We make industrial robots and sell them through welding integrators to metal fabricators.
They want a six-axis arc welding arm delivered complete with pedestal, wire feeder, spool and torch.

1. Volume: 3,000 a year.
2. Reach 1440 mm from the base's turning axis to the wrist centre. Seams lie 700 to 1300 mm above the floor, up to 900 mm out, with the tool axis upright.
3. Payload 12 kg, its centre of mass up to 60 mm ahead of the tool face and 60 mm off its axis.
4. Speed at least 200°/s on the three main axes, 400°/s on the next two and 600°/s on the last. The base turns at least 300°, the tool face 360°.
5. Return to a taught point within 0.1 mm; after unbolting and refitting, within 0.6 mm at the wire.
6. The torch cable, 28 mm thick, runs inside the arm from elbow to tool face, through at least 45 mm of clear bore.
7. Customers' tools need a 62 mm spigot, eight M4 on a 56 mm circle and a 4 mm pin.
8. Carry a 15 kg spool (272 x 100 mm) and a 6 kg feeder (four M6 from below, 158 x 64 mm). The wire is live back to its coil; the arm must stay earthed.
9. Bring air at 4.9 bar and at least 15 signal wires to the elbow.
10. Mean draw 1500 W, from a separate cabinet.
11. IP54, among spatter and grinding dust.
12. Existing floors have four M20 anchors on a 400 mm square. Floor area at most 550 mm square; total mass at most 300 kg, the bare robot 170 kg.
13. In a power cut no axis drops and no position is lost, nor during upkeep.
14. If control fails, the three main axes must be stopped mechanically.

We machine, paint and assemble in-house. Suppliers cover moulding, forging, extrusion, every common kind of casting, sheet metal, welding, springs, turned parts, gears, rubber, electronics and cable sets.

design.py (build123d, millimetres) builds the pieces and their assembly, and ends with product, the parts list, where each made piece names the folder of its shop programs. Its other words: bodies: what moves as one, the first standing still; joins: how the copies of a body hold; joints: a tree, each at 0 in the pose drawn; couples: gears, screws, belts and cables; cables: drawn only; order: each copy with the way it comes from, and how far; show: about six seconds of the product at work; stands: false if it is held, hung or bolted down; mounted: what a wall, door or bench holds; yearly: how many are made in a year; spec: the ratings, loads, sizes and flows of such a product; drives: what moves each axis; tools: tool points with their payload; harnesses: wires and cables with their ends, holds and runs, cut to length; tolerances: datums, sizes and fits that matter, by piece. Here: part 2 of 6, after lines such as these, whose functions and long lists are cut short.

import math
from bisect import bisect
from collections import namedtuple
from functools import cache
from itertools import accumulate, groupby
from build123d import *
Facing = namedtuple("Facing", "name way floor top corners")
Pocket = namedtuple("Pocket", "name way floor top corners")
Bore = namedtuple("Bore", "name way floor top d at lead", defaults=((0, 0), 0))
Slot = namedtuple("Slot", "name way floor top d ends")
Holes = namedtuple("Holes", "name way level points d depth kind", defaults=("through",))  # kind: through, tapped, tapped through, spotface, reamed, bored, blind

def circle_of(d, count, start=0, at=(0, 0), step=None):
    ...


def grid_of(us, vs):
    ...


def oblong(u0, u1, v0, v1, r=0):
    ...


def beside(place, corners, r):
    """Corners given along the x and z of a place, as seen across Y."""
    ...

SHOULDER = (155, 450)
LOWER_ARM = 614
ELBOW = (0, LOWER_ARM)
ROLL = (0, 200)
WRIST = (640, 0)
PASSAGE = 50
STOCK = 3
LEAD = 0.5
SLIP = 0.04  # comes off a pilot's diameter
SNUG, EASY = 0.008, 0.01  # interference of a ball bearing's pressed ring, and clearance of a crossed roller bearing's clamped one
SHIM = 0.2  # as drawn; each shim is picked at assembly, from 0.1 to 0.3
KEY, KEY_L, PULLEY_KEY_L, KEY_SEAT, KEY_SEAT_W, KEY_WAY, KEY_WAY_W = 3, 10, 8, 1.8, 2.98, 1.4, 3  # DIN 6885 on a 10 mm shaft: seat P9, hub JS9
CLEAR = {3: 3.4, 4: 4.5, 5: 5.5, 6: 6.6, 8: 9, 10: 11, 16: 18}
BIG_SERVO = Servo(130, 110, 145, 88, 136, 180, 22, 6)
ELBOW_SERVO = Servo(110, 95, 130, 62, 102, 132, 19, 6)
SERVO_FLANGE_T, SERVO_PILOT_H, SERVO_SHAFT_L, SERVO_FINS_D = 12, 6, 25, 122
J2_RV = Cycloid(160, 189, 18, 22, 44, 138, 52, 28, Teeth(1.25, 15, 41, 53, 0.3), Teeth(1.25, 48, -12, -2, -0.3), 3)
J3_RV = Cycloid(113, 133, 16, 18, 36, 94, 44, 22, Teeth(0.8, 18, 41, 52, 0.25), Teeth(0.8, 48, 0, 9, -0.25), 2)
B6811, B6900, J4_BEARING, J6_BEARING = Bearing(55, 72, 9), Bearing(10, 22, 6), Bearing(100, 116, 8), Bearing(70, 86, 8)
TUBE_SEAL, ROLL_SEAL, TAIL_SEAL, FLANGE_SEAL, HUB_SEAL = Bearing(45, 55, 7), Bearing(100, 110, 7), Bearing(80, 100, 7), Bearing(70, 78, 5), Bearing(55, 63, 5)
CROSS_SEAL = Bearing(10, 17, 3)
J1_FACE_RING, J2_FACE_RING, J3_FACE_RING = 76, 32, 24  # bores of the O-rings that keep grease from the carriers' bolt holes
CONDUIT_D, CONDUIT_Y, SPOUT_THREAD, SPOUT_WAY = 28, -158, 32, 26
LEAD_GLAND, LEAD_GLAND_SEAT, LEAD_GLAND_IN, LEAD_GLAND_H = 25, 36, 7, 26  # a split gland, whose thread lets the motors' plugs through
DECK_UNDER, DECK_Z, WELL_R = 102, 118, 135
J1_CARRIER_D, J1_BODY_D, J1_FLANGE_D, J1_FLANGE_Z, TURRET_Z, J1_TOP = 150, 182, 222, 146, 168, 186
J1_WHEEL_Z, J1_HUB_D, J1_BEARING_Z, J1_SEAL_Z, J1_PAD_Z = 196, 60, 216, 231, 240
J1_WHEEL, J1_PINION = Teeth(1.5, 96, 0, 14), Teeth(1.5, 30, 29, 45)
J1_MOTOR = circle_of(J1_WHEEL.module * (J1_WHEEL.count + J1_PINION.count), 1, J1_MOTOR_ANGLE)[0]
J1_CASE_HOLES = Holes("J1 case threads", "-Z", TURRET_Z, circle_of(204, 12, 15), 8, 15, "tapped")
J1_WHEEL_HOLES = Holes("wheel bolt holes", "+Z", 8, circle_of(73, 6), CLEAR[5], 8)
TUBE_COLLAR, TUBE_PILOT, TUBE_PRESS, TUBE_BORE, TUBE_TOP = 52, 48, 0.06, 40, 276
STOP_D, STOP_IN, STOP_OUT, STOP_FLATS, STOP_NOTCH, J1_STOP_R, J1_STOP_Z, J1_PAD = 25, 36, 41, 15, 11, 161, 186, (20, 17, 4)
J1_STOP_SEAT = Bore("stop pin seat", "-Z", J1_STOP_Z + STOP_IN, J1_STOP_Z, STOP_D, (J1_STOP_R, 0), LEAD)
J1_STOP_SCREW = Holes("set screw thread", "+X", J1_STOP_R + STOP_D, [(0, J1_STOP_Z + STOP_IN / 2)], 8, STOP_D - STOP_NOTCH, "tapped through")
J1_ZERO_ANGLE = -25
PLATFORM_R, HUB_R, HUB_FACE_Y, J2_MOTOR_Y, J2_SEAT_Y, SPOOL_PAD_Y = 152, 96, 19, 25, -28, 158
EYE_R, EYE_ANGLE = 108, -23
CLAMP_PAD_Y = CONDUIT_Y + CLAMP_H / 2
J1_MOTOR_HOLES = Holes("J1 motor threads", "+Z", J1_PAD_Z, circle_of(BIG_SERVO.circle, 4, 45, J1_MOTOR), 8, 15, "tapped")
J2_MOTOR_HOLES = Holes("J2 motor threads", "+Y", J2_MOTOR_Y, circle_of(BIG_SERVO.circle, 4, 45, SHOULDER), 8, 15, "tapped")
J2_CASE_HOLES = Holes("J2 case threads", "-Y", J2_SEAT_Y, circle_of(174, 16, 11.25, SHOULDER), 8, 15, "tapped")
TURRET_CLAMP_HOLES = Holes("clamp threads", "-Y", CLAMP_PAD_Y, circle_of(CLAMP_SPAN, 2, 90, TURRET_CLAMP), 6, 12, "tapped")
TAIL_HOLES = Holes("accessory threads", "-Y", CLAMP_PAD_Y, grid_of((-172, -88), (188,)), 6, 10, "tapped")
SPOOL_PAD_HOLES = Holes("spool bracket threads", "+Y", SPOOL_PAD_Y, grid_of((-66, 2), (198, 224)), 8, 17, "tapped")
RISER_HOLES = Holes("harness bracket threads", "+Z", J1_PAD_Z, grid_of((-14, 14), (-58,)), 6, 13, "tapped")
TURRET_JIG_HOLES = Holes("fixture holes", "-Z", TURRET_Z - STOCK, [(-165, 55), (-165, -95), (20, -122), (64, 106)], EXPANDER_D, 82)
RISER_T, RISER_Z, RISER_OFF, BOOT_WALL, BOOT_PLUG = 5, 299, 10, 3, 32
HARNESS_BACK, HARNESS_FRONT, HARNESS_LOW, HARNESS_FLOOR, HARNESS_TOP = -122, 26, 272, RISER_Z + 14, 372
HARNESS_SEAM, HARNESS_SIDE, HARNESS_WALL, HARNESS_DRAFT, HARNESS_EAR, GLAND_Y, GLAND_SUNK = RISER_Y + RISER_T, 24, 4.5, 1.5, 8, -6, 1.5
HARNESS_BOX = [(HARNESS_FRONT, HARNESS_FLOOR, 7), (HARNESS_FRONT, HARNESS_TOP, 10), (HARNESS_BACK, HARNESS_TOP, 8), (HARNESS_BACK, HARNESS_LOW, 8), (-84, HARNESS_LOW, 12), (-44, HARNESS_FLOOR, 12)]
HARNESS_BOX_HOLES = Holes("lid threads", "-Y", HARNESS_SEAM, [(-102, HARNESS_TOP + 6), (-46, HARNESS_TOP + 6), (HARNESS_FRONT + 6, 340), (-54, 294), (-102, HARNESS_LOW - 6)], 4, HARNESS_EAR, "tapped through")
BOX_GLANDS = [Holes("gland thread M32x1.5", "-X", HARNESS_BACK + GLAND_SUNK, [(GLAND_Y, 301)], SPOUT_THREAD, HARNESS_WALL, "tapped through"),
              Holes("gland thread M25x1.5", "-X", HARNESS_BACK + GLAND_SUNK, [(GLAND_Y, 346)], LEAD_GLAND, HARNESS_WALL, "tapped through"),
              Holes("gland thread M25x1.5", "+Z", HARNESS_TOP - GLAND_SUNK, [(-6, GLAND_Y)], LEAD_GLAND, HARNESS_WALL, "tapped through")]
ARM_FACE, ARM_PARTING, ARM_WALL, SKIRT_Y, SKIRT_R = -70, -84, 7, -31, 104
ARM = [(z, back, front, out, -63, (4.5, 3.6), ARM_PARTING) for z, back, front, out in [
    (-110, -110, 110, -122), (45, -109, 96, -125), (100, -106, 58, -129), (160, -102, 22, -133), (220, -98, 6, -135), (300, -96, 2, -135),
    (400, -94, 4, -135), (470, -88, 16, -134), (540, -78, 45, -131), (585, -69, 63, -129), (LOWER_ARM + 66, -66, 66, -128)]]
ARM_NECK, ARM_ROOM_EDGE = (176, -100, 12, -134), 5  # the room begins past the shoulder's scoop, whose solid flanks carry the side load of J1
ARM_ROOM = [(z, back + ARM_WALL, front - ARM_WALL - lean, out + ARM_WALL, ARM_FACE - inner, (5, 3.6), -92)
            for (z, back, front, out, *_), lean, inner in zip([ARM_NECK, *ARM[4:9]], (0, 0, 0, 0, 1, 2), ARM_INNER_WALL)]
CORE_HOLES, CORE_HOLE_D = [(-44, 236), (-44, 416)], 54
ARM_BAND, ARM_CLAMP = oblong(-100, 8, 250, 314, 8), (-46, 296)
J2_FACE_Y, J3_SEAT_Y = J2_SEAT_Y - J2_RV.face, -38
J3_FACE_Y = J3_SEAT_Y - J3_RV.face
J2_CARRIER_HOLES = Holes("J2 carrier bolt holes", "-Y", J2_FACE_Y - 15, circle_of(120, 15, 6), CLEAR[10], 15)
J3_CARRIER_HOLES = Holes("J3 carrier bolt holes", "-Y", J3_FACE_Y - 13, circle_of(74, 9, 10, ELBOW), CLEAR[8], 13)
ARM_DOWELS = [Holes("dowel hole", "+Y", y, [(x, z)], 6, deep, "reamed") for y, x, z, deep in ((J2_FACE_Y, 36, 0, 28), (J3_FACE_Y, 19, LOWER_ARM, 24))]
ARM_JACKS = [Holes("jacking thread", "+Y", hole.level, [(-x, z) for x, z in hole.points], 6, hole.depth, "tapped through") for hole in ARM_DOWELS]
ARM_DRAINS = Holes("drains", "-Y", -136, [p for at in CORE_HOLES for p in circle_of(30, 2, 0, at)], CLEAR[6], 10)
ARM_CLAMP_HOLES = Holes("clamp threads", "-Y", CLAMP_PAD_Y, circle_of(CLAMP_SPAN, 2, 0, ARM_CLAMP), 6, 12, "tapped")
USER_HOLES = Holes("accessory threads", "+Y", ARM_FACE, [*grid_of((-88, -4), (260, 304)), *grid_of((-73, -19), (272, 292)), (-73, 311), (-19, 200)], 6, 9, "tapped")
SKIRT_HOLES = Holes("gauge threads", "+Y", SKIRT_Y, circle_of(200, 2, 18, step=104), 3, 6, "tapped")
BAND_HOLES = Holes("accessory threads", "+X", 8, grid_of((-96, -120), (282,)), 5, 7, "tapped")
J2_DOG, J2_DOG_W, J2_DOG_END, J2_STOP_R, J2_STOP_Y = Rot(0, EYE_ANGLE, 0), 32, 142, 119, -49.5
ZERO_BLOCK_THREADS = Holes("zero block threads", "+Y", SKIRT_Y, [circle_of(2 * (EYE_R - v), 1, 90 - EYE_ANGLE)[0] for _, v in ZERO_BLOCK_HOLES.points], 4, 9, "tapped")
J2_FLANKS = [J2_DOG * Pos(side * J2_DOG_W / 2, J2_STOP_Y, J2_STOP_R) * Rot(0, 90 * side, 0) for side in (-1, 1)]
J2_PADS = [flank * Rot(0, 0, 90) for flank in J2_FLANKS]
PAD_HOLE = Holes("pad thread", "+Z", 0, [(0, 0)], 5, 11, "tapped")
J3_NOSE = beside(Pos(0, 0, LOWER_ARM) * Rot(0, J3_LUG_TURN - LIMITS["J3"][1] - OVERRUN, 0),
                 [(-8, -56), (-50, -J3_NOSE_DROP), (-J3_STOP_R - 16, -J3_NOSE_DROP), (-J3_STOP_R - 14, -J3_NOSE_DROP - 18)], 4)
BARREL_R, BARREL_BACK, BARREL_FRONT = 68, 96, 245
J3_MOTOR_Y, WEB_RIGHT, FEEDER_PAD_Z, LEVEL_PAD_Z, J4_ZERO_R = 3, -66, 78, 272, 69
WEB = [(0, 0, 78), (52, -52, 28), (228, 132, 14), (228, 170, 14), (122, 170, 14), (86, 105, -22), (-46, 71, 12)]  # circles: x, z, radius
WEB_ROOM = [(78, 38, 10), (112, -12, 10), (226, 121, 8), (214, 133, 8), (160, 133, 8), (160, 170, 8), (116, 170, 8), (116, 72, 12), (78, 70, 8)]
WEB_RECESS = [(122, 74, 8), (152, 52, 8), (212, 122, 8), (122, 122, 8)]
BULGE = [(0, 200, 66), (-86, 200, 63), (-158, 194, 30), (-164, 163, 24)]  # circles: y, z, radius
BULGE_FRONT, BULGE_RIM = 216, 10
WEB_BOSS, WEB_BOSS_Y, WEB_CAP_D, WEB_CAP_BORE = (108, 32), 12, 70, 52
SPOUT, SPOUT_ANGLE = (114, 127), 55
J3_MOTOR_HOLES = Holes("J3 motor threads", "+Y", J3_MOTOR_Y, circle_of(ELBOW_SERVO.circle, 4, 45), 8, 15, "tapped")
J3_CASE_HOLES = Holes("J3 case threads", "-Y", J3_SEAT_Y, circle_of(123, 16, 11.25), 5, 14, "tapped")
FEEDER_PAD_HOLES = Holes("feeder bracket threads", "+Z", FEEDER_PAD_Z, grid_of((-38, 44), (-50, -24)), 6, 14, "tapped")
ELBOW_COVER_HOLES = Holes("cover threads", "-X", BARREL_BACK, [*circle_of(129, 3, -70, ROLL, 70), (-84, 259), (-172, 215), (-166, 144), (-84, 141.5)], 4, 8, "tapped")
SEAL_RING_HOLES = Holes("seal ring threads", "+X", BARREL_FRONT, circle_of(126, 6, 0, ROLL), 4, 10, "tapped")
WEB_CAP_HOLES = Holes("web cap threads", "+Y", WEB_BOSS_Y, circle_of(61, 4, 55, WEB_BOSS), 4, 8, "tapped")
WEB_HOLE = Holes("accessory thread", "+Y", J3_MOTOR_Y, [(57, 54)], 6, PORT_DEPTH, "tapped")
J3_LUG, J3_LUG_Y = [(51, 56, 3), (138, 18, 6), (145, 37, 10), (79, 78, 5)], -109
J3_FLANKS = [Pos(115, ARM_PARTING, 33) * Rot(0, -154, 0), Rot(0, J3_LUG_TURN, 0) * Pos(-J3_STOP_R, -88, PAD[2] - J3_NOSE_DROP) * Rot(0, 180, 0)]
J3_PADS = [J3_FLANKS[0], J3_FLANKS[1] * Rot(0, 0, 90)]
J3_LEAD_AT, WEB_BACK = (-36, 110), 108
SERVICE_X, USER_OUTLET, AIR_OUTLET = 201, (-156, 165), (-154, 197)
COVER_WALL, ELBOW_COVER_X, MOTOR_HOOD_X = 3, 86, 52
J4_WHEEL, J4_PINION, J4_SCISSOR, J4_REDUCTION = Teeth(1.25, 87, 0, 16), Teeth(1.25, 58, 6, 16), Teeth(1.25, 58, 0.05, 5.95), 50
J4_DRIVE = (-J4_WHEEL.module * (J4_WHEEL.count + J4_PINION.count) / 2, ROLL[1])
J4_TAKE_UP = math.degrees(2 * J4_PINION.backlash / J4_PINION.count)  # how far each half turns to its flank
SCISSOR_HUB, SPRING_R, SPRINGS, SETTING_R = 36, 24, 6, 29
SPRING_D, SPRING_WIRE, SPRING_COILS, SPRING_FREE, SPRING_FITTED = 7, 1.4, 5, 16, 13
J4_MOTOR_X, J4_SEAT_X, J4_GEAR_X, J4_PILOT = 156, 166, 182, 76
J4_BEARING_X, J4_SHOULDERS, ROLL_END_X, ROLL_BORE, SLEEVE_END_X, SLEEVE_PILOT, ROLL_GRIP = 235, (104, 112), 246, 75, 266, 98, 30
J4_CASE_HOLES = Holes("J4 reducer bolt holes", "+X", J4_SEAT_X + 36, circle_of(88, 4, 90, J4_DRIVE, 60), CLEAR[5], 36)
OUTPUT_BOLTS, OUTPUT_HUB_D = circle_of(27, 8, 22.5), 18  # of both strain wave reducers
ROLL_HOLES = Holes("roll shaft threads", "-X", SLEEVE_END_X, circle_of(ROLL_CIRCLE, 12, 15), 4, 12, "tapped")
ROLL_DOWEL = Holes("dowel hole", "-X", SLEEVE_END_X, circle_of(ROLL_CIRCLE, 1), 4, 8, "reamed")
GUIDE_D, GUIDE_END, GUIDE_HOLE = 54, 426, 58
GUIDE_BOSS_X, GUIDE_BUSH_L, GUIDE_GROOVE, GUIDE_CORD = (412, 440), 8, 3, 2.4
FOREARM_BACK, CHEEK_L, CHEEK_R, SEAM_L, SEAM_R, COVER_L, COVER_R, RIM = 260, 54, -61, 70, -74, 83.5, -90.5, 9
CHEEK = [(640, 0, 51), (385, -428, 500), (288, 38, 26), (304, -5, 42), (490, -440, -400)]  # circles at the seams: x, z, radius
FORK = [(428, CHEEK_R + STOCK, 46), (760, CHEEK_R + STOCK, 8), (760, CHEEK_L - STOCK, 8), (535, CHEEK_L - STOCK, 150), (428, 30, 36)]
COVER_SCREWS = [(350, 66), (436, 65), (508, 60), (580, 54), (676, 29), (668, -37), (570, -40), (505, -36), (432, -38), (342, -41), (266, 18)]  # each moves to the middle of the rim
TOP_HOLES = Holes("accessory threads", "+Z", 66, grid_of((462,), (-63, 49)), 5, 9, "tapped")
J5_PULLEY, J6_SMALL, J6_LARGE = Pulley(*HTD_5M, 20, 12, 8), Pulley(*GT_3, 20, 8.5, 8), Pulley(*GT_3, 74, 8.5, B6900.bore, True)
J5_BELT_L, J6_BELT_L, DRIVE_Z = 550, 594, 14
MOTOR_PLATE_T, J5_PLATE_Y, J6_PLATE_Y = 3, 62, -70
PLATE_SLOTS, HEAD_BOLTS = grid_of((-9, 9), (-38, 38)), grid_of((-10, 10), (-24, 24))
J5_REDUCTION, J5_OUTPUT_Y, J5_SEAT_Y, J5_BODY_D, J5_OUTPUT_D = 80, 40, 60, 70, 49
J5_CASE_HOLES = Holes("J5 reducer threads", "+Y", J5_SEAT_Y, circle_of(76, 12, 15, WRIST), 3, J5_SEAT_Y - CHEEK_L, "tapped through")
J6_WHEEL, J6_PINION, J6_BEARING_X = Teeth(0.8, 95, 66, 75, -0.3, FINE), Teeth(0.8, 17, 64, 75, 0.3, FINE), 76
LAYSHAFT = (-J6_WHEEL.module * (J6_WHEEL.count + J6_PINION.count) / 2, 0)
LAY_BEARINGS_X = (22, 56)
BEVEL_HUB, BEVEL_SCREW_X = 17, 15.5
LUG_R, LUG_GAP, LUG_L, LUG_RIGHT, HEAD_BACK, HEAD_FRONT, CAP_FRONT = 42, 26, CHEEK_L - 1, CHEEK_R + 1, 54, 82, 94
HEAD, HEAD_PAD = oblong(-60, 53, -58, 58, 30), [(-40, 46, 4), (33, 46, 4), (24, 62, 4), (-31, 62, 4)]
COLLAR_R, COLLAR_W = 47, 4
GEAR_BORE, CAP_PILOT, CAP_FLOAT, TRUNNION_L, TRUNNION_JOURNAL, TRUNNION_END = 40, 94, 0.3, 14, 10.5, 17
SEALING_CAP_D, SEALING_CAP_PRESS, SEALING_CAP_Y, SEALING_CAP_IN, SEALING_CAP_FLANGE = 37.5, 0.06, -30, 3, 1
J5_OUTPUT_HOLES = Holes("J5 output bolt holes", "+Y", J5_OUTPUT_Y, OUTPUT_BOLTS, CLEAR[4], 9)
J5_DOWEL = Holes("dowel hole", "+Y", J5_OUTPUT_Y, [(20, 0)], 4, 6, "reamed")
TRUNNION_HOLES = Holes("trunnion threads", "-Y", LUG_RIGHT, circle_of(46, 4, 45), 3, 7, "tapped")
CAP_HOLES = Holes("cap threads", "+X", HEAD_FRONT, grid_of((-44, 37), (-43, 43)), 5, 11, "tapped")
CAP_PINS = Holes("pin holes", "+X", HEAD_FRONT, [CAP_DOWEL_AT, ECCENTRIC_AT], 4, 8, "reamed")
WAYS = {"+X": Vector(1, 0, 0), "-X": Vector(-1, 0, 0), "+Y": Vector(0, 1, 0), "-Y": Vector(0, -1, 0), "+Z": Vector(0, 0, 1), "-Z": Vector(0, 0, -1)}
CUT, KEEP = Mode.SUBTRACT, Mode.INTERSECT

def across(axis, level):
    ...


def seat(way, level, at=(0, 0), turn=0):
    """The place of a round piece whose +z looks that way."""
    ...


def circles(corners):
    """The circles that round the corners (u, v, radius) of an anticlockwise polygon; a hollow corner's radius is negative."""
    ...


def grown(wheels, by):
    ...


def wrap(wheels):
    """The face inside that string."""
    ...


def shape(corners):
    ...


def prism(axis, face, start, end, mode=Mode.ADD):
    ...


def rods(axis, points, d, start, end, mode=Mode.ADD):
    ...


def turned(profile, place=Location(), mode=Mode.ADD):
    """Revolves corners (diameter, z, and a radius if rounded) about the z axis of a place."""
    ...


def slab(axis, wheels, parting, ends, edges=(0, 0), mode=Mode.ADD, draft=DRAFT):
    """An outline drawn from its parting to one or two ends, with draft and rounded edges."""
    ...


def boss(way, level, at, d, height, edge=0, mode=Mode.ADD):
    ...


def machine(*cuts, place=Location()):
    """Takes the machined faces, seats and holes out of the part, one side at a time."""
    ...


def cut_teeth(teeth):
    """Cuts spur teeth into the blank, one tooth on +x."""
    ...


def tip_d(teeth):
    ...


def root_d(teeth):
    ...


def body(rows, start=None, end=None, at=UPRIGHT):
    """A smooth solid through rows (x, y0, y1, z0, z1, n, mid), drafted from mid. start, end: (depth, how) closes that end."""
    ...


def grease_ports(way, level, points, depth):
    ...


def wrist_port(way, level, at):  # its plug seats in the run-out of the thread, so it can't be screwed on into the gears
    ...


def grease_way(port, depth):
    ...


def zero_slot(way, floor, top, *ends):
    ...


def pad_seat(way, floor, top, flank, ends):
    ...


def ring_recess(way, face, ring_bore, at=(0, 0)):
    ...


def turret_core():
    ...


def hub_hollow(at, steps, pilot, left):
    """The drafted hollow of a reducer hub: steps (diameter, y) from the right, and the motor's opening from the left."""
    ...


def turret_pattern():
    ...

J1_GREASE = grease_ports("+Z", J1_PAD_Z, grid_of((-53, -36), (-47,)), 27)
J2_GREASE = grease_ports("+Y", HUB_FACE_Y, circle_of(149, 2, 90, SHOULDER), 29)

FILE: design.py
TURRET_CUTS = [
    Facing("underside", "-Z", TURRET_Z, TURRET_Z - STOCK, oblong(-155, 155, -155, 155)),
    Bore("J1 case seat", "-Z", J1_TOP + 1, TURRET_Z, J1_BODY_D, lead=1),
    Bore("bearing boss", "-Z", 213, 211, 100),
    Bore("centre gear bearing seat", "-Z", J1_BEARING_Z + B6811.width + 0.5, 213, B6811.outside, lead=LEAD),
    Bore("cable tube way", "-Z", J1_PAD_Z + 9, J1_BEARING_Z + B6811.width + 0.5, 49),
    Pocket("stop pin face", "-Z", J1_STOP_Z, TURRET_Z, oblong(J1_STOP_R - STOP_D / 2 - 2, J1_STOP_R + 38, -52, 52, 11)), J1_STOP_SEAT,
    J1_CASE_HOLES, zero_slot("-Z", TURRET_Z + 4, TURRET_Z, *(circle_of(2 * r, 1, J1_ZERO_ANGLE)[0] for r in (WELL_R + 4, PLATFORM_R + 4))),
    Pocket("J1 motor pad", "+Z", J1_PAD_Z, J1_PAD_Z + 9, oblong(-102, 35, 20, 176, 11)),
    Pocket("harness pad", "+Z", J1_PAD_Z, J1_PAD_Z + 9, oblong(-102, 30, -76, 44, 11)),
    Bore("J1 motor pilot", "+Z", J1_PAD_Z - SERVO_PILOT_H - 1, J1_PAD_Z, BIG_SERVO.pilot, J1_MOTOR, 1),
    Bore("tube seal seat", "+Z", J1_SEAL_Z, J1_PAD_Z, TUBE_SEAL.outside, lead=LEAD),
    J1_MOTOR_HOLES, RISER_HOLES, J1_GREASE,
    Bore("J2 case face", "-Y", J2_SEAT_Y, J2_SEAT_Y - 22, 2 * SKIRT_R + 10, SHOULDER),
    Bore("J2 case seat", "-Y", J2_SEAT_Y + J2_RV.spigot + 1, J2_SEAT_Y, J2_RV.body, SHOULDER, 1),
    J2_CASE_HOLES,
    Pocket("clamp pad", "-Y", CLAMP_PAD_Y, CLAMP_PAD_Y - STOCK - 2, oblong(-200, -76, 168, 250, 11)), TURRET_CLAMP_HOLES, TAIL_HOLES,
    Bore("J2 motor face", "+Y", J2_MOTOR_Y, J2_MOTOR_Y + 14, 2 * HUB_R - 6, SHOULDER),
    Bore("J2 motor pilot", "+Y", J2_SEAT_Y + J2_RV.spigot, J2_MOTOR_Y, BIG_SERVO.pilot, SHOULDER, 1),
    J2_MOTOR_HOLES, Holes("plug spot faces", "+Y", J2_MOTOR_Y, J2_GREASE.points, 15, J2_MOTOR_Y - HUB_FACE_Y, "spotface"), J2_GREASE, Holes("eye", "+Y", 9, circle_of(2 * EYE_R, 1, 90 - EYE_ANGLE, SHOULDER), 14, 19, "reamed"),
    Facing("spool bracket pad", "+Y", SPOOL_PAD_Y, SPOOL_PAD_Y + STOCK, oblong(-110, 46, 176, 250)), SPOOL_PAD_HOLES]


def make_turret():
    with BuildPart() as turret:
        add(turret_pattern())
        add(turret_core(), mode=CUT)
        machine(TURRET_JIG_HOLES, *TURRET_CUTS, J1_STOP_SCREW)
    return turret.part


ARM_SCOOPS = [([(0, 0, 84), (-46, 132, 30)], J2_CARRIER_HOLES.level - 2, 6), ([(*ELBOW, 54), (-30, 512, 24)], J3_CARRIER_HOLES.level - 2, 4)]  # round the bolt rings


@cache
def lower_arm_skin():
    with BuildPart() as skin:
        add(body(ARM, start=(110, "z"), end=(66, "z")))
        split(bisect_by=across("Y", ARM_FACE))
        slab("Y", circles(ARM_BAND), ARM_PARTING, [ARM_FACE, CLAMP_PAD_Y - STOCK], [2, 5])
        boss("+Y", ARM_PARTING + 0.5, (0, 0), 2 * SKIRT_R + 1, SKIRT_Y - ARM_PARTING - 0.5, 2)
        slab("Y", circles(beside(J2_DOG, oblong(-J2_DOG_W / 2 - STOCK - 0.5, J2_DOG_W / 2 + STOCK + 0.5, 70, J2_DOG_END), 7)), ARM_FACE, [SKIRT_Y + 2], [1])
        slab("Y", circles(J3_NOSE), ARM_PARTING, [ARM_FACE - 1, J3_LUG_Y], [2, 2])
        boss("+Y", ARM_FACE, ELBOW, 122, 4)
        turned([(0, J2_FACE_Y + STOCK), (J2_RV.carrier - 6, J2_FACE_Y + STOCK), (J2_RV.carrier - 5, -72), (J2_RV.body, -72), (J2_RV.body + 2, -60), (J2_RV.flange + 3, -60), (J2_RV.flange + 5, SKIRT_Y + STOCK), (0, SKIRT_Y + STOCK)],
               seat("+Y", 0), CUT)
        boss("-Y", ARM_FACE + 5, ELBOW, J3_RV.carrier - 5, ARM_FACE + 5 - J3_FACE_Y - STOCK, 0, CUT)
        for wheels, floor, edge in ARM_SCOOPS:
            slab("Y", wheels, -140, [floor], [edge], CUT, 5)
        boss("-Y", J2_CARRIER_HOLES.level, (0, 0), 98, 11, 5)
        boss("-Y", J3_CARRIER_HOLES.level, ELBOW, 52, 9, 4)
    return skin.part


@cache
def lower_arm_core():
    with BuildPart() as core:
        add(body(ARM_ROOM, start=(ARM_ROOM_EDGE, "flat")))
        rods("Y", [(40, 500)], 56, -140, ARM_FACE, CUT)  # backs the wall where the elbow's stop pad meets it
        for wheels, floor, edge in ARM_SCOOPS:
            slab("Y", grown(wheels, ARM_WALL), -140, [floor + ARM_WALL], [edge + ARM_WALL], CUT, 5)
        for at in ARM_CLAMP_HOLES.points:
            boss("+Y", CLAMP_PAD_Y, at, 18, 20, 3, CUT)
        for at in CORE_HOLES:
            for way, length in (("+Y", 44), ("-Y", 6)):
                boss(way, ARM_PARTING, at, CORE_HOLE_D + 1, length)
    return core.part


ARM_GREASE = [grease_ports("-Y", J2_FACE_Y - 25, [(0, 0)], 25), grease_ports("-Y", J3_FACE_Y - 21, [ELBOW], 21)]
LOWER_ARM_CUTS = [
    Bore("J2 case clearance", "+Y", -75, -60, J2_RV.body + 5),
    Bore("J2 carrier seat", "+Y", J2_FACE_Y, -75, J2_RV.carrier, lead=LEAD), ring_recess("+Y", J2_FACE_Y, J2_FACE_RING),
    Bore("elbow rim", "+Y", ARM_FACE + 2, ARM_FACE + 4, 128, ELBOW),
    Bore("J3 case clearance", "+Y", -77, ARM_FACE + 2, J3_RV.body + 3, ELBOW),
    Bore("J3 carrier seat", "+Y", J3_FACE_Y, -77, J3_RV.carrier, ELBOW, LEAD), ring_recess("+Y", J3_FACE_Y, J3_FACE_RING, ELBOW), *ARM_DOWELS, *ARM_JACKS,
    *[holes._replace(way="+Y", level=holes.level + holes.depth, depth=holes.depth + 2) for holes in (J2_CARRIER_HOLES, J3_CARRIER_HOLES)],
    Pocket("zero block seat", "+Y", SKIRT_Y, SKIRT_Y + 2, beside(J2_DOG, oblong(-24, 24, 88, J2_DOG_END + 4), 8.5)), ZERO_BLOCK_THREADS,
    *[pad_seat("+Y", ARM_FACE + 1.5, SKIRT_Y, flank, ends) for flank, ends in zip(J2_FLANKS, ((-17, 30), (-30, 17)))], USER_HOLES, SKIRT_HOLES,
    zero_slot("+Y", ARM_FACE - 4, ARM_FACE + 2, (-56, LOWER_ARM), (-70, LOWER_ARM)),
    Pocket("clamp pad", "-Y", CLAMP_PAD_Y, CLAMP_PAD_Y - STOCK, oblong(-104, 12, 246, 318, 11)), ARM_CLAMP_HOLES,
    Holes("J2 spot faces", "-Y", J2_CARRIER_HOLES.level - 2, J2_CARRIER_HOLES.points, 21, 2, "spotface"),
    Holes("J3 spot faces", "-Y", J3_CARRIER_HOLES.level - 2, J3_CARRIER_HOLES.points, 17, 2, "spotface"),
    *[Holes("plug spot face", "-Y", port.level - 1, port.points, 15, 1, "spotface") for port in ARM_GREASE], *ARM_GREASE]


def make_lower_arm():
    with BuildPart() as arm:
        add(lower_arm_skin())
        add(lower_arm_core(), mode=CUT)
        machine(ARM_DRAINS, *LOWER_ARM_CUTS, BAND_HOLES)
        for pad in J2_PADS:
            machine(PAD_HOLE, place=pad)
    return arm.part


SPOUT_SEAT = Pos(SPOUT[0], CONDUIT_Y, SPOUT[1]) * Rot(0, -90 - SPOUT_ANGLE, 0)
SPOUT_CUTS = [Holes("gland thread M32x1.5", "+Z", 0, [(0, 0)], SPOUT_THREAD, 12, "tapped"), Holes("harness way", "+Z", 0, [(0, 0)], SPOUT_WAY, 42)]


@cache
def elbow_skin():
    back = BARREL_BACK - STOCK
    with BuildPart() as skin:
        slab("X", BULGE, back, [BULGE_FRONT + 10], draft=1.5)
        split(bisect_by=Plane((BULGE_FRONT, 0, 0), z_dir=(-1, 0.07, 0)))
        fillet(skin.faces().sort_by(Axis.X)[-1].edges(), 16)
        turned([(0, back), (142, back), (142, 114, 2), (2 * BARREL_R, 119, 3), (2 * BARREL_R, BARREL_FRONT + STOCK), (0, BARREL_FRONT + STOCK)], seat("+X", 0, ROLL))
        with BuildPart():
            slab("Y", WEB, 0, [J3_MOTOR_Y + STOCK, WEB_RIGHT], [4, 4])
            with BuildPart():  # the cove under the barrel
                slab("Y", grown(WEB, -5), 0, [30])
                prism("X", shape([(1, 100), (5, 100), (7, 132, 22), (29, 140), (29, 150), (1, 150)]), 100, 250, KEEP)
            slab("Y", circles(WEB_RECESS), 14, [0.5], [4], CUT, 8)
        boss("+Y", -8, WEB_BOSS, WEB_CAP_D + 1.5, WEB_BOSS_Y + STOCK + 8)
        slab("Y", circles(beside(SPOUT_SEAT, [(25, 5), (-28, 5), (-28, -52), (25, -20)], 7)), 0, [CONDUIT_Y - 24], [3], draft=1)
        slab("Y", circles([(116, 250, 4), (170, 250, 4), (150, LEVEL_PAD_Z + STOCK + 1, 6), (120, LEVEL_PAD_Z + STOCK + 1, 4)]), 0, [20, -46], [2, 2])  # levelling pad
        slab("Y", circles(oblong(BARREL_FRONT - 16, BARREL_FRONT + STOCK, 260, ROLL[1] + J4_ZERO_R + 4, 3)), 0, [9, -9], [2, 2])  # zeroing lug
        slab("Y", circles(J3_LUG), WEB_RIGHT + 1, [J3_LUG_Y], [1])
        hub_hollow((0, 0), [(J3_RV.flange - 1, WEB_RIGHT - 1), (J3_RV.body - 5, J3_SEAT_Y - STOCK), (ELBOW_SERVO.pilot - 5, J3_SEAT_Y + J3_RV.spigot - 2)], ELBOW_SERVO.pilot, J3_MOTOR_Y + 4)
    return skin.part


LEAD_CLIP_R, LEAD_CLIP_SPAN, LEAD_CLIP_T, LEAD_D = 34, 13.5, 10, 9
ELBOW_CLIP_SPAN = 23.5
ELBOW_CLIP_HOLE = Holes("clip thread", "-X", 126, [(0, ROLL[1] + LEAD_CLIP_R + ELBOW_CLIP_SPAN)], 4, 8, "tapped")
FOREARM_CLIP_HOLE = Holes("clip thread", "+Y", 42, [(320, LEAD_CLIP_R + LEAD_CLIP_SPAN)], 4, 8, "tapped")


@cache
def elbow_core():
    back = BARREL_BACK - STOCK
    with BuildPart() as core:
        slab("X", grown(BULGE, -BULGE_RIM), back, [J4_SEAT_X - STOCK], [3], draft=1)
        slab("X", circles([(-176, 152, 12), (-136, 152, 8), (-136, 222, 8), (-176, 204, 12)]), J4_SEAT_X - 10, [194], [6])
        turned([(0, back), (118, back), (118, J4_SEAT_X - STOCK, 3), (91, J4_SEAT_X - STOCK), (91, J4_GEAR_X - 3), (117, J4_GEAR_X - 3, 2), (117, J4_BEARING_X - 12, 3), (106, J4_BEARING_X - 6),
                (106, BARREL_FRONT + STOCK), (0, BARREL_FRONT + STOCK)], seat("+X", 0, ROLL))  # a wall parts the wiring from the gears' grease
        boss("+X", J4_SEAT_X - 5, J4_DRIVE, J4_PILOT - 5, 36, 3)
        boss("+X", back, J4_DRIVE, 109, J4_SEAT_X - STOCK - back)
        slab("Y", circles(WEB_ROOM), -36, [-6, WEB_RIGHT + 7], [5, 5])
        slab("Y", grown(circles(J3_LUG), 14), WEB_RIGHT, [WEB_RIGHT + 13], [4], CUT)
        boss("+Y", -20, WEB_BOSS, WEB_CAP_BORE - 4, 60)
        prism("X", shape(oblong(-5, 5, ELBOW_CLIP_HOLE.points[0][1] - 4.2, 275, 4.5)), ELBOW_CLIP_HOLE.level - 2, ELBOW_CLIP_HOLE.level + 14, CUT)
    return core.part


J3_GREASE = grease_ports("-X", -76, [(-12, 0)], 29)
# The pin that holds the split pinion's halves in line while it is fitted is drawn out through the first port
J4_GREASE = [wrist_port("+X", 206.5, (J4_DRIVE[0] - SETTING_R, ROLL[1])), wrist_port("+Y", BARREL_R - 1, (212, ROLL[1]))]
ELBOW_CUTS = [
    Bore("J3 case face", "-Y", J3_SEAT_Y, WEB_RIGHT, J3_RV.flange + 3),
    Bore("J3 case seat", "-Y", J3_SEAT_Y + J3_RV.spigot + 1, J3_SEAT_Y, J3_RV.body, lead=1),
    Pocket("spout face", "-Y", CONDUIT_Y + 24, CONDUIT_Y - 32, beside(SPOUT_SEAT, oblong(-40, 36, 0, 26), 11)), J3_CASE_HOLES,
    *[pad_seat("-Y", WEB_RIGHT - 2, J3_LUG_Y, flank, (-half, half)) for flank, half in zip(J3_FLANKS, (29, 23))],
    zero_slot("-Y", WEB_RIGHT + 4, WEB_RIGHT, (-66, 0), (-80, 0)),
    Bore("J3 motor face", "+Y", J3_MOTOR_Y, J3_MOTOR_Y + STOCK, 152),
    Bore("J3 motor pilot", "+Y", J3_SEAT_Y + J3_RV.spigot, J3_MOTOR_Y, ELBOW_SERVO.pilot, lead=1), J3_MOTOR_HOLES,
    Holes("accessory spot face", "+Y", J3_MOTOR_Y + STOCK, WEB_HOLE.points, 10, STOCK, "spotface"), WEB_HOLE,
    Bore("web cap face", "+Y", WEB_BOSS_Y, WEB_BOSS_Y + STOCK, WEB_CAP_D + 4, WEB_BOSS),
    Bore("web cap seat", "+Y", WEB_BOSS_Y - 10, WEB_BOSS_Y, WEB_CAP_BORE, WEB_BOSS, LEAD), WEB_CAP_HOLES,
    Holes("plug spot face", "+Y", J4_GREASE[1].level + 1, J4_GREASE[1].points, 10, 1, "spotface"), J4_GREASE[1], grease_way(J4_GREASE[1], 10),
    Facing("barrel front", "+X", BARREL_FRONT, BARREL_FRONT + STOCK, oblong(-72, 72, 128, 276)),
    Bore("J4 bearing seat", "+X", J4_BEARING_X, BARREL_FRONT, J4_BEARING.outside, ROLL, LEAD),
    Bore("J4 bearing shoulder", "+X", J4_BEARING_X - 12, J4_BEARING_X, J4_SHOULDERS[1], ROLL),
    Holes("plug spot face", "+X", J4_GREASE[0].level + 3, J4_GREASE[0].points, 10, 3, "spotface"), J4_GREASE[0],
    SEAL_RING_HOLES,
    Pocket("outlet pad", "+X", SERVICE_X, SERVICE_X + 8, oblong(-198, -137, 130, 240, 11)),  # open to the side, for a spanner
    Holes("gland threads M20x1.5", "+X", SERVICE_X, [USER_OUTLET, AIR_OUTLET], 20, 9, "tapped through"),
    Holes("J4 reducer counterbores", "+X", J4_CASE_HOLES.level + 9, J4_CASE_HOLES.points, 10, 9, "spotface"), J4_CASE_HOLES,
    Facing("cover face", "-X", BARREL_BACK, BARREL_BACK - STOCK - 2, oblong(-192, 74, 126, 274)),
    Bore("J4 reducer face", "-X", J4_SEAT_X, J4_SEAT_X - 7, 102, J4_DRIVE),
    Bore("tail seal face", "-X", J4_SEAT_X, J4_SEAT_X - 4, TAIL_SEAL.outside + 6, ROLL),
    Bore("tail seal seat", "-X", J4_SEAT_X + TAIL_SEAL.width + 1, J4_SEAT_X, TAIL_SEAL.outside, ROLL, LEAD),
    Bore("roll screw way", "-X", J4_GEAR_X - 2, J4_SEAT_X + TAIL_SEAL.width + 1, TAIL_SEAL.outside - 2.5, ROLL),
    Bore("J4 reducer seat", "-X", J4_GEAR_X + J4_PINION.end + 1.5, J4_SEAT_X, J4_PILOT, J4_DRIVE, LEAD),
    ELBOW_COVER_HOLES, Holes("plug spot face", "-X", J3_GREASE.level - 2, J3_GREASE.points, 15, 2, "spotface"), J3_GREASE,
    Holes("clip spot face", "-X", BARREL_BACK, ELBOW_CLIP_HOLE.points, 12, ELBOW_CLIP_HOLE.level - BARREL_BACK, "spotface"), ELBOW_CLIP_HOLE,
    Holes("J3 lead spot face", "-X", WEB_BACK - 8, [J3_LEAD_AT], LEAD_GLAND_SEAT, 10, "spotface"),
    Holes("gland thread M25x1.5", "-X", WEB_BACK + 2, [J3_LEAD_AT], LEAD_GLAND, 8, "tapped through"),
    Pocket("feeder pad", "+Z", FEEDER_PAD_Z, FEEDER_PAD_Z + 6, oblong(-66, 58, -78, 18, 11)), FEEDER_PAD_HOLES,
    Facing("levelling pad", "+Z", LEVEL_PAD_Z, LEVEL_PAD_Z + 5, oblong(114, 160, -50, 24)),
    zero_slot("+Z", ROLL[1] + J4_ZERO_R, ROLL[1] + J4_ZERO_R + 4, (BARREL_FRONT - 18, 0), (BARREL_FRONT + 2, 0))]


def make_elbow_housing():
    with BuildPart() as housing:
        add(elbow_skin())
        add(elbow_core(), mode=CUT)
        machine(*ELBOW_CUTS)
        machine(*SPOUT_CUTS, place=SPOUT_SEAT)
        for pad in J3_PADS:
            machine(PAD_HOLE, place=pad)
    return housing.part


def belt_centres(length, small, large):
    """Centre distance of two pulleys in a belt of that pitch length."""
    spare, step = length - small.pitch * (small.count + large.count) / 2, small.pitch * (large.count - small.count) / math.pi
    return (spare + math.sqrt(spare ** 2 - 2 * step ** 2)) / 4

J5_DRIVE, J6_DRIVE = [(WRIST[0] - math.sqrt(c ** 2 - DRIVE_Z ** 2), DRIVE_Z) for c in (belt_centres(J5_BELT_L, J5_PULLEY, J5_PULLEY), belt_centres(J6_BELT_L, J6_SMALL, J6_LARGE))]
J5_PLATE_HOLES, J6_PLATE_HOLES = [Holes("motor plate threads", way, y, [(at[0] + u, at[1] + v) for u, v in PLATE_SLOTS], 4, 9, "tapped") for way, y, at in (("+Y", J5_PLATE_Y, J5_DRIVE), ("-Y", J6_PLATE_Y, J6_DRIVE))]
RIM_POINTS = [tuple(wrap(grown(CHEEK, -RIM / 2)).outer_wire().closest_points(Vector(*at))[0])[:2] for at in COVER_SCREWS]
LEFT_COVER_HOLES, RIGHT_COVER_HOLES = [Holes("cover threads", way, y, RIM_POINTS, 4, 8, "tapped") for way, y in (("+Y", SEAM_L), ("-Y", SEAM_R))]
GUIDE_LIP_X = GUIDE_BOSS_X[0] + GUIDE_BUSH_L + GUIDE_GROOVE
FOREARM_DRAFT, J5_ZERO_R, CHEEK_FACES = 1.2, 48, oblong(512, 720, CHEEK_R, CHEEK_L, 30)


@cache
def forearm_skin():
    with BuildPart() as skin:
        slab("Y", grown(CHEEK, 1.6), 0, [SEAM_L + STOCK, SEAM_R - STOCK], draft=FOREARM_DRAFT)
        turned([(0, FOREARM_BACK - STOCK), (130, FOREARM_BACK - STOCK), (130, 276, 8), (84, 330), (0, 330)], seat("+X", 0))
        slab("Y", circles(oblong(FOREARM_BACK - STOCK, FOREARM_BACK + 16, 56, J4_ZERO_R + 4, 3)), 0, [9, -9], [2, 2])  # zeroing lug
    return skin.part


@cache
def forearm_core():
    with BuildPart() as core:
        prism("Y", wrap(grown(CHEEK, -RIM)), SEAM_R - STOCK, SEAM_L + STOCK)  # the room under the covers
        prism("Z", shape([(421, -69, 53), (760, -69), (760, J5_SEAT_Y + 2), (532, J5_SEAT_Y + 2, 150), (421, 35, 42)]), -70, 90, CUT)
        rods("X", [(0, 0)], GUIDE_HOLE + 9, *GUIDE_BOSS_X, CUT)
        for low, high in ((-50, DRIVE_Z - 31), (DRIVE_Z + 31, 80)):
            for start, end in ((J5_PLATE_Y - 16, J5_PLATE_Y + 2), (J6_PLATE_Y - 2, J6_PLATE_Y + 16)):
                prism("Y", shape(oblong(398, 450, low, high, 5)), start, end, CUT)
        x, z = FOREARM_CLIP_HOLE.points[0]
        prism("Y", shape(oblong(x - 7, x + 7, z - 6, 80, 5)), FOREARM_CLIP_HOLE.level - 14, FOREARM_CLIP_HOLE.level + 2, CUT)
        boss("+X", FOREARM_BACK, (0, 0), 104, 23, 3, CUT)
        rods("X", [(0, 0)], ROLL_BORE - 5, FOREARM_BACK - STOCK, 300)
        rods("X", [(0, 0)], GUIDE_HOLE - 3, 400, 470)
        rods("Z", TOP_HOLES.points, 14, TOP_HOLES.level - 15, 80, CUT)
        prism("Z", shape(FORK), -90, 110)
    return core.part


FOREARM_CUTS = [
    Facing("left seam", "+Y", SEAM_L, SEAM_L + STOCK, oblong(255, 696, -56, 78)),
    Pocket("J5 motor plate seat", "+Y", J5_PLATE_Y, SEAM_L, oblong(J5_DRIVE[0] - 23, J5_DRIVE[0] + 40, DRIVE_Z - 46, DRIVE_Z + 46, 6)),
    Bore("J5 reducer face", "+Y", J5_SEAT_Y, SEAM_L, 83, WRIST),
    Bore("J5 reducer seat", "+Y", CHEEK_L - STOCK - 1, J5_SEAT_Y, J5_BODY_D - 0.5, WRIST, LEAD + 0.25),
    J5_CASE_HOLES, J5_PLATE_HOLES, LEFT_COVER_HOLES,
    Holes("clip spot face", "+Y", FOREARM_CLIP_HOLE.level + 2, FOREARM_CLIP_HOLE.points, 17, 2, "spotface"), FOREARM_CLIP_HOLE,
    Facing("right seam", "-Y", SEAM_R, SEAM_R - STOCK, oblong(255, 696, -56, 78)),
    Pocket("J6 motor plate seat", "-Y", J6_PLATE_Y, SEAM_R, oblong(J6_DRIVE[0] - 23, J6_DRIVE[0] + 40, DRIVE_Z - 46, DRIVE_Z + 46, 6)),
    Bore("pivot bearing seat", "-Y", CHEEK_R + STOCK + 1, -69, B6811.outside, WRIST, LEAD),
    Holes("J5 reducer seat in line", "-Y", CHEEK_L - STOCK - 1, [WRIST], J5_BODY_D, J5_SEAT_Y - CHEEK_L + STOCK + 2, "bored"),
    J6_PLATE_HOLES, RIGHT_COVER_HOLES,
    Facing("back", "-X", FOREARM_BACK, FOREARM_BACK - STOCK, oblong(-68, 68, -68, 76)),
    Bore("sleeve seat", "-X", SLEEVE_END_X, FOREARM_BACK, SLEEVE_PILOT, lead=LEAD),
    Bore("lead way", "-X", 286, SLEEVE_END_X, ROLL_BORE + 3), ROLL_HOLES, ROLL_DOWEL,
    *[Holes(name, "-X", GUIDE_BOSS_X[0], [(0, 0)], GUIDE_HOLE - under, floor - GUIDE_BOSS_X[0], "bored")
      for name, under, floor in (("guide tube way", 2, GUIDE_BOSS_X[1]), ("guide bush seat, first cut", 1, GUIDE_LIP_X), ("guide bush seat", 0, GUIDE_LIP_X))],
    Pocket("cheek faces", "-Z", 4, -54, CHEEK_FACES), Pocket("cheek faces", "+Z", 3, 66, CHEEK_FACES),
    Holes("accessory spot faces", "+Z", TOP_HOLES.level + 4, TOP_HOLES.points, 12, 4, "spotface"), TOP_HOLES,
    zero_slot("+Z", J4_ZERO_R, J4_ZERO_R + 4, (FOREARM_BACK - 4, 0), (FOREARM_BACK + 18, 0)), zero_slot("+Z", J5_ZERO_R, J5_ZERO_R + 4, (WRIST[0], CHEEK_L - 2), (WRIST[0], CHEEK_L + 8))]


def make_forearm():
    with BuildPart() as forearm:
        add(forearm_skin())
        add(forearm_core(), mode=CUT)
        machine(*FOREARM_CUTS)
    return forearm.part


FLARE_X = 55


@cache
def wrist_skin():
    front = HEAD_FRONT + 2
    with BuildPart() as skin:
        prism("Y", wrap([(0, 0, LUG_R), (front + 4, -42, 4), (front + 4, 42, 4)]), -70, 70)
        prism("Y", shape([(-56, -13, 4), (-30, -15), (-30, 15), (-56, 13, 4)]), 0, 70)  # zeroing lug
        with BuildPart():  # collar beside the right cheek
            prism("Y", wrap([(0, 0, COLLAR_R), (front + 4, -46, 4), (front + 4, 46, 4)]), -70, 0)
            prism("Z", shape([(-60, -70), (front, -70), (front, LUG_RIGHT + COLLAR_W + 11), (-60, LUG_RIGHT + COLLAR_W)]), -60, 60, KEEP)
        prism("Z", shape([(-60, LUG_RIGHT - 1), (front, LUG_RIGHT - 4), (front, LUG_L + 4), (-60, LUG_L + 1), (-60, LUG_GAP + 2), (HEAD_BACK - 2, LUG_GAP - 1, 10), (HEAD_BACK - 2, 1 - LUG_GAP, 10), (-60, -LUG_GAP - 2)]), -60, 60, KEEP)
        slab("X", circles(HEAD), front, [HEAD_BACK - 4], [12])
        slab("X", circles(HEAD_PAD), front, [HEAD_BACK + 12], [2])
        turned([(0, 68), (72, 68, 2), (74, front + 1), (0, front + 1)], seat("+X", 0), CUT)
        boss("-X", 70, (0, 0), PASSAGE - 5, 70 - FLARE_X, 0, CUT)
        with BuildPart(mode=CUT):  # the passage's mouth is flared where the torch cable bends over it
            turned([(0, 49), (66, 49), (55, 51, 6), (PASSAGE - 1, FLARE_X), (0, FLARE_X)], seat("+X", 0))
            prism("Z", shape([(48, -20.5), (56, -19), (56, 19), (48, 20.5)]), -40, 40, KEEP)
    return skin.part


J6_GREASE = [wrist_port("-Y", LUG_RIGHT + 1, (70, 16)), wrist_port("-X", -LUG_R, (LAYSHAFT[0], 0))]  # in at the flange's gear, out behind the bevel gears
WRIST_CUTS = [
    Facing("cap face", "+X", HEAD_FRONT, HEAD_FRONT + 2, oblong(-64, 58, -60, 64)),
    Bore("cap seat", "+X", J6_BEARING_X, HEAD_FRONT, CAP_PILOT, lead=LEAD),
    Bore("ring gear room", "+X", J6_WHEEL.start - 2, J6_BEARING_X, 81),
    Bore("hub seal seat", "+X", J6_WHEEL.start - 2 - HUB_SEAL.width - 1, J6_WHEEL.start - 2, HUB_SEAL.outside, lead=LEAD),
    Bore("passage", "+X", 40, J6_WHEEL.start - 2 - HUB_SEAL.width - 1, PASSAGE),
    Bore("layshaft bearing seat", "+X", LAY_BEARINGS_X[0], HEAD_FRONT, B6900.outside - SNUG, LAYSHAFT, LEAD),
    Holes("layshaft way", "+X", LAY_BEARINGS_X[0], [LAYSHAFT], BEVEL_HUB + 2, 8), CAP_HOLES, CAP_PINS,
    Holes("grease way", "+X", J6_WHEEL.start - 2, [(-34, -13.5)], 6, 56),
    Facing("left lug", "+Y", LUG_L, LUG_L + 5, oblong(-60, 86, -50, 50)),
    Bore("J5 case clearance", "+Y", J5_OUTPUT_Y + 3, LUG_L, J5_BODY_D + 2),
    Bore("J5 output face", "+Y", J5_OUTPUT_Y, J5_OUTPUT_Y + 3, J5_OUTPUT_D + 2), J5_OUTPUT_HOLES, J5_DOWEL,
    zero_slot("+Y", LUG_L - 10, LUG_L, (-J5_ZERO_R, 0), (-58, 0)),  # in line with the forearm's when the wrist hangs down
    Facing("right lug", "-Y", LUG_RIGHT, LUG_RIGHT - 5, oblong(-51, 86, -54, 54)),
    Bore("bevel gear room", "-Y", SEALING_CAP_Y, LUG_RIGHT, GEAR_BORE, lead=0.3),
    Bore("sealing cap seat", "-Y", 2 - LUG_GAP, SEALING_CAP_Y, SEALING_CAP_D, lead=0.2),
    Holes("J5 screw recess", "-Y", LUG_GAP - 2, [(0, 0)], 37, J5_OUTPUT_Y - J5_OUTPUT_HOLES.depth - LUG_GAP + 2, "spotface"),
    Holes("J5 output pilot", "-Y", J5_OUTPUT_Y - J5_OUTPUT_HOLES.depth, [(0, 0)], OUTPUT_HUB_D, J5_OUTPUT_HOLES.depth + 1, "reamed"), TRUNNION_HOLES,
    Holes("plug spot face", "-Y", LUG_RIGHT, J6_GREASE[0].points, 10, 1, "spotface"), J6_GREASE[0], grease_way(J6_GREASE[0], 25), J6_GREASE[1], grease_way(J6_GREASE[1], 24)]


def make_wrist_body():
    with BuildPart() as wrist:
        add(wrist_skin())
        machine(*WRIST_CUTS)
    return wrist.part


# ======== Die-cast covers
# Their seams, and those of the connector plate, harness box, seal ring, sealing cap, trunnion and wrist cap, take sealing compound that isn't drawn
COVER_LAND = 4


def cover(way, seam, steps, screws):
    """A drafted shell over steps (outline, level, edge radius), its screws sunk in scallops at the rim."""
    out, axis = WAYS[way].dot(WAYS["+" + way[-1]]), way[-1]
    back, high = ("-" if out > 0 else "+") + axis, abs(steps[0][1] - seam)
    with BuildPart() as room:
        for wheels, level, edge in steps:
            slab(axis, grown(wheels, -COVER_WALL), seam, [level - out * COVER_WALL], [edge - COVER_WALL], draft=3)
        for at in screws:
            boss(back, steps[0][1], at, 15.5, high, 0, CUT)
    with BuildPart() as shell:
        for wheels, level, edge in steps:
            slab(axis, wheels, seam, [level], [edge], draft=3)
        add(room.part, mode=CUT)
        for at in screws:
            turned([(0, 0), (CLEAR[4], 0), (CLEAR[4] + 0.5, COVER_LAND), (10, COVER_LAND), (11, high), (0, high)], seat(way, seam, at), CUT)
    return shell.part


def make_left_cover():
    return cover("+Y", SEAM_L, [(CHEEK, COVER_L, 4)], RIM_POINTS)


def make_right_cover():
    return cover("-Y", SEAM_R, [(CHEEK, COVER_R, 4)], RIM_POINTS)


ELBOW_LID = [(*ROLL, 71), *BULGE[1:]]
MOTOR_HOOD = [(-64, 168, 16), (-64, 232, 16), (-108, 228, 20), (-156, 196, 17), (-154, 170, 16)]
GUIDE_SEAT = Bore("guide tube seat", "-X", BARREL_BACK, ELBOW_COVER_X - 4, GUIDE_D + 0.1, ROLL, LEAD)


@cache
def elbow_cover_casting():
    with BuildPart() as lid:
        add(cover("-X", BARREL_BACK, [(ELBOW_LID, ELBOW_COVER_X, 5), (MOTOR_HOOD, MOTOR_HOOD_X, 9)], ELBOW_COVER_HOLES.points))
        turned([(0, GUIDE_SEAT.top), (60, GUIDE_SEAT.top), (60.6, ELBOW_COVER_X + 1), (59.6, BARREL_BACK), (0, BARREL_BACK)], seat("+X", 0, ROLL))
        boss("+X", GUIDE_SEAT.top, ROLL, GUIDE_D - 0.6, BARREL_BACK - GUIDE_SEAT.top, 0, CUT)
    return lid.part


def make_elbow_cover():
    with BuildPart() as lid:
        add(elbow_cover_casting())
        machine(GUIDE_SEAT)
    return lid.part


def spot_face(holes, d):
    return Holes("spot face", holes.way, holes.level + GLAND_SUNK * sum(WAYS[holes.way]), holes.points, d, GLAND_SUNK, "spotface")


BOOT_HOLE = Holes("boot hole", "-Z", HARNESS_FLOOR + GLAND_SUNK, [(0, 0)], BOOT_PLUG, HARNESS_WALL)
HARNESS_BOX_CUTS = [HARNESS_BOX_HOLES, *(cut for holes, d in zip((*BOX_GLANDS, BOOT_HOLE), (42, LEAD_GLAND_SEAT, LEAD_GLAND_SEAT, 40)) for cut in (spot_face(holes, d), holes))]


@cache
def harness_box_casting():
    outline = circles(HARNESS_BOX)
    with BuildPart() as box:
        slab("Y", outline, HARNESS_SEAM, [HARNESS_SIDE], [5], draft=HARNESS_DRAFT)
        for at in HARNESS_BOX_HOLES.points:
            root = wrap(grown(outline, -HARNESS_WALL / 2)).outer_wire().closest_points(Vector(*at))[0]
            slab("Y", [(*at, 6), (root.X, root.Y, 8)], HARNESS_SEAM, [HARNESS_SEAM + HARNESS_EAR], [1.5], draft=3)
            fillet([edge for edge in box.edges(Select.NEW) if edge.center().Y > HARNESS_SEAM + 0.1], 0.8)
        slab("Y", grown(circles([(x, z, r + 2) for x, z, r in HARNESS_BOX]), -HARNESS_WALL), HARNESS_SEAM, [HARNESS_SIDE - COVER_WALL], [2], CUT, HARNESS_DRAFT)
    return box.part


def make_harness_box():
    with BuildPart() as box:
        add(harness_box_casting())
        machine(*HARNESS_BOX_CUTS)
    return box.part


# ======== Turned pieces: outside and inside as (diameter, z), both with z rising. All but the web cap
Round = namedtuple("Round", "outside inside cuts teeth", defaults=((), (), None))


def shaft(*steps, lead=LEAD):
    """An outside from steps (diameter, from, to), with a chamfer on each open edge."""
    line = []
    for k, (d, start, end) in enumerate(steps):
        low, high = (min(lead, max(d - other, 0) / 4) for other in (steps[k - 1][0] if k else 0, steps[k + 1][0] if k + 1 < len(steps) else 0))
        line += [(d - 2 * low, start)] * (low > 0) + [(d, start + low), (d, end - high)] + [(d - 2 * high, end)] * (high > 0)
    return line


def bore(*steps):
    """An inside from steps (diameter, from, to), with a lead-in at both mouths."""
    line = [(d, z) for d, start, end in steps for z in (start, end)]
    (first, start), (last, end) = line[0], line[-1]
    return [(first + 2 * LEAD, start), (first, start + LEAD), *line[1:-1], (last, end - LEAD), (last + 2 * LEAD, end)]


def key_seat(z, length=KEY_L):
    return Slot("key seat", "+X", B6900.bore / 2 - KEY_SEAT, B6900.bore / 2, KEY_SEAT_W, circle_of(length - KEY + 0.2, 2, 90, (0, z)))


def lathe_piece(form):
    with BuildPart() as piece:
        turned([*form.outside, *(form.inside or [(0, form.outside[0][1]), (0, form.outside[-1][1])])[::-1]])
        machine(*form.cuts)
        if form.teeth:
            cut_teeth(form.teeth)
    return piece.part


PINION_START = 8
PINION_KEY_WAY, PINION_KEY_END = 2.8, SERVO_SHAFT_L - 3  # DIN 6885 for a 6 mm key, JS9; the hub is closed over it and keeps the key in


def key_relief(servo):
    """The groove at the floor of a pinion's bore in which the keyway's broach runs out: diameter, from, to."""
    return servo.shaft + 7, PINION_KEY_END, SERVO_SHAFT_L


def motor_pinion(servo, teeth):
    """Keyed on the motor's shaft and drawn against its end by one screw; z counts from the motor's face."""
    hub, floor = servo.shaft + 12, SERVO_SHAFT_L + 4
    slot = Pocket("keyway", "-Z", PINION_KEY_END, PINION_START, oblong(0, servo.shaft / 2 + PINION_KEY_WAY, -servo.key / 2, servo.key / 2))
    neck = [(math.floor(root_d(teeth) - 0.2), floor, teeth.start)] * (teeth.start > floor)
    screw = [(CLEAR[5], SERVO_SHAFT_L, teeth.end)] if neck else [(CLEAR[5], SERVO_SHAFT_L, teeth.end - 6), (16, teeth.end - 6, teeth.end)]
    return Round(shaft((hub, PINION_START, floor), *neck, (tip_d(teeth), teeth.start, teeth.end)), bore((servo.shaft, PINION_START, PINION_KEY_END), key_relief(servo), *screw), [slot], teeth)


def bell_mouthed(d, start, end):
    """A bore whose edges are rounded for the cables in it."""
    mouth = [(2.4, 0), (1, 0.8), (0.3, 1.8), (0, 3)]
    return [*((d + flare, start + z) for flare, z in mouth), *((d + flare, end - z) for flare, z in mouth[::-1])]


def spring_pockets(way, face, side):
    """Half of each spring lies in this half of the pinion, and one of its ends on the flat end of the pocket."""
    floor, end = face - WAYS[way].Z * SPRING_D / 2, SPRING_FITTED / 2
    slots = (("spring pocket", SPRING_D + 0.2, [(0, end - 3.8), (0, -end - 1)]), ("spring seat", 4, grid_of((-SPRING_D / 2, SPRING_D / 2), (end - 2,))))
    return [Slot(name, way, floor, face, d, [tuple((Rot(0, 0, -side * J4_TAKE_UP) * place * Pos(u, side * v)).position)[:2] for u, v in ends]) for name, d, ends in slots for place in SPRING_PLACES]


SPRING_PLACES = [Rot(0, 0, 360 * k / SPRINGS) * Pos(SPRING_R, 0, J4_PINION.start) for k in range(SPRINGS)]
SETTING_HOLE = Holes("setting hole", "+Z", J4_PINION.end, circle_of(2 * SETTING_R, 1, 180 / SPRINGS), 4, J4_PINION.end - J4_PINION.start)
J4_PINION_HOLES = Holes("bolt holes", "+Z", 11, OUTPUT_BOLTS, CLEAR[4], 11)
ROLL_L, ROLL_TAIL, ROLL_NECK, ROLL_SCREW_SEAT = [x - J4_GEAR_X for x in (ROLL_END_X, J4_SEAT_X + 1, J4_BEARING_X, SLEEVE_END_X - ROLL_GRIP)]
SEAL_RING_T, J6_SEAT_END = 13, J6_BEARING_X + J6_BEARING.width
ROLL_SHIM_X, GUIDE_L = J4_BEARING_X + J4_BEARING.width, GUIDE_END - GUIDE_SEAT.top
SEAL_RING_NOSE, SEAL_RING_LIP, TRUNNION_NOSE, TRUNNION_LIP = ROLL_SHIM_X + SHIM - BARREL_FRONT, SEAL_RING_T - 2, -2.5, TRUNNION_L - 1
WEB_CAP_SCREWS = [(x - WEB_BOSS[0], WEB_BOSS[1] - z) for x, z in WEB_CAP_HOLES.points]
BEVEL_KEY_SEAT = key_seat(BEVEL_SCREW_X)
# A tube through the trunnion's end backs the inner rings while the bevel pinion is pressed in; the seal follows from outside, up to its shoulder
ANVIL_WAY, CROSS_SEAL_Z = 15, TRUNNION_END - CROSS_SEAL.width
FLANGE_SHOULDER, FLANGE_JOURNAL, FLANGE_STEP = 73.4, J6_BEARING.bore - EASY, CAP_FRONT + 1
# A sleeve nut clamps the bearing's inner ring on the flange's shoulder, and carries the seal's track. It goes on with 60 N m and thread lock, which also seals its thread
NUT_THREAD, NUT_PITCH, NUT_COLLAR, NUT_COLLAR_END, NUT_THREAD_END = 65, 1, 77, J6_SEAT_END + 2.8, FLANGE_STEP - 3.5
NUT_RELIEF = (NUT_THREAD - 1.6, J6_SEAT_END - 0.4, J6_SEAT_END + 1.8)
NUT_SLOTS = [Slot("spanner slot", "-Z", NUT_COLLAR_END + 0.3, J6_SEAT_END, 4, ends) for ends in zip(circle_of(NUT_COLLAR + 1, 4), circle_of(NUT_COLLAR + 7, 4))]
ROUNDS = {
    "J1 pinion": motor_pinion(BIG_SERVO, J1_PINION),
    "J2 pinion": motor_pinion(BIG_SERVO, J2_RV.sun),
    "J3 pinion": motor_pinion(ELBOW_SERVO, J3_RV.sun),
    "J1 wheel": Round(shaft((tip_d(J1_WHEEL), 0, J1_WHEEL.end)), bore((J1_HUB_D, 0, J1_WHEEL_HOLES.level), (124, J1_WHEEL_HOLES.level, J1_WHEEL.end)), [J1_WHEEL_HOLES], J1_WHEEL),
    "Cable tube": Round(shaft((TUBE_COLLAR, DECK_UNDER - 4, DECK_UNDER), (TUBE_PILOT + TUBE_PRESS, DECK_UNDER, DECK_Z - 1), (TUBE_SEAL.bore, DECK_Z - 1, TUBE_TOP)), bell_mouthed(TUBE_BORE, DECK_UNDER - 4, TUBE_TOP)),
    "Stop pin": Round(shaft((STOP_D - SLIP, -STOP_IN, STOP_OUT)), (),
                      [*(Pocket("pad seat", way, side * STOP_FLATS / 2, side * (STOP_D / 2 + 1), oblong(-18, 18, 3, STOP_OUT + 8, 6.5)) for way, side in (("+Y", 1), ("-Y", -1))),
                       Pocket("set screw notch", "+X", STOP_NOTCH, STOP_D / 2 + 1, oblong(-14, 14, -STOP_IN / 2 - 4.5, -STOP_IN / 2 + 4.5, 3.5))]),
    "J4 pinion": Round(shaft((SCISSOR_HUB - SLIP, 0, J4_PINION.start), (tip_d(J4_PINION), J4_PINION.start, J4_PINION.end)), bore((OUTPUT_HUB_D, 0, J4_PINION_HOLES.level), (36, J4_PINION_HOLES.level, J4_PINION.end)),
                       [J4_PINION_HOLES, SETTING_HOLE, *spring_pockets("-Z", J4_PINION.start, 1)], J4_PINION),
    "J4 scissor gear": Round(shaft((tip_d(J4_SCISSOR), J4_SCISSOR.start, J4_SCISSOR.end)), bore((SCISSOR_HUB, J4_SCISSOR.start, J4_SCISSOR.end)),
                             [SETTING_HOLE._replace(level=J4_SCISSOR.end, depth=J4_SCISSOR.end), *spring_pockets("+Z", J4_SCISSOR.end, -1)], J4_SCISSOR),
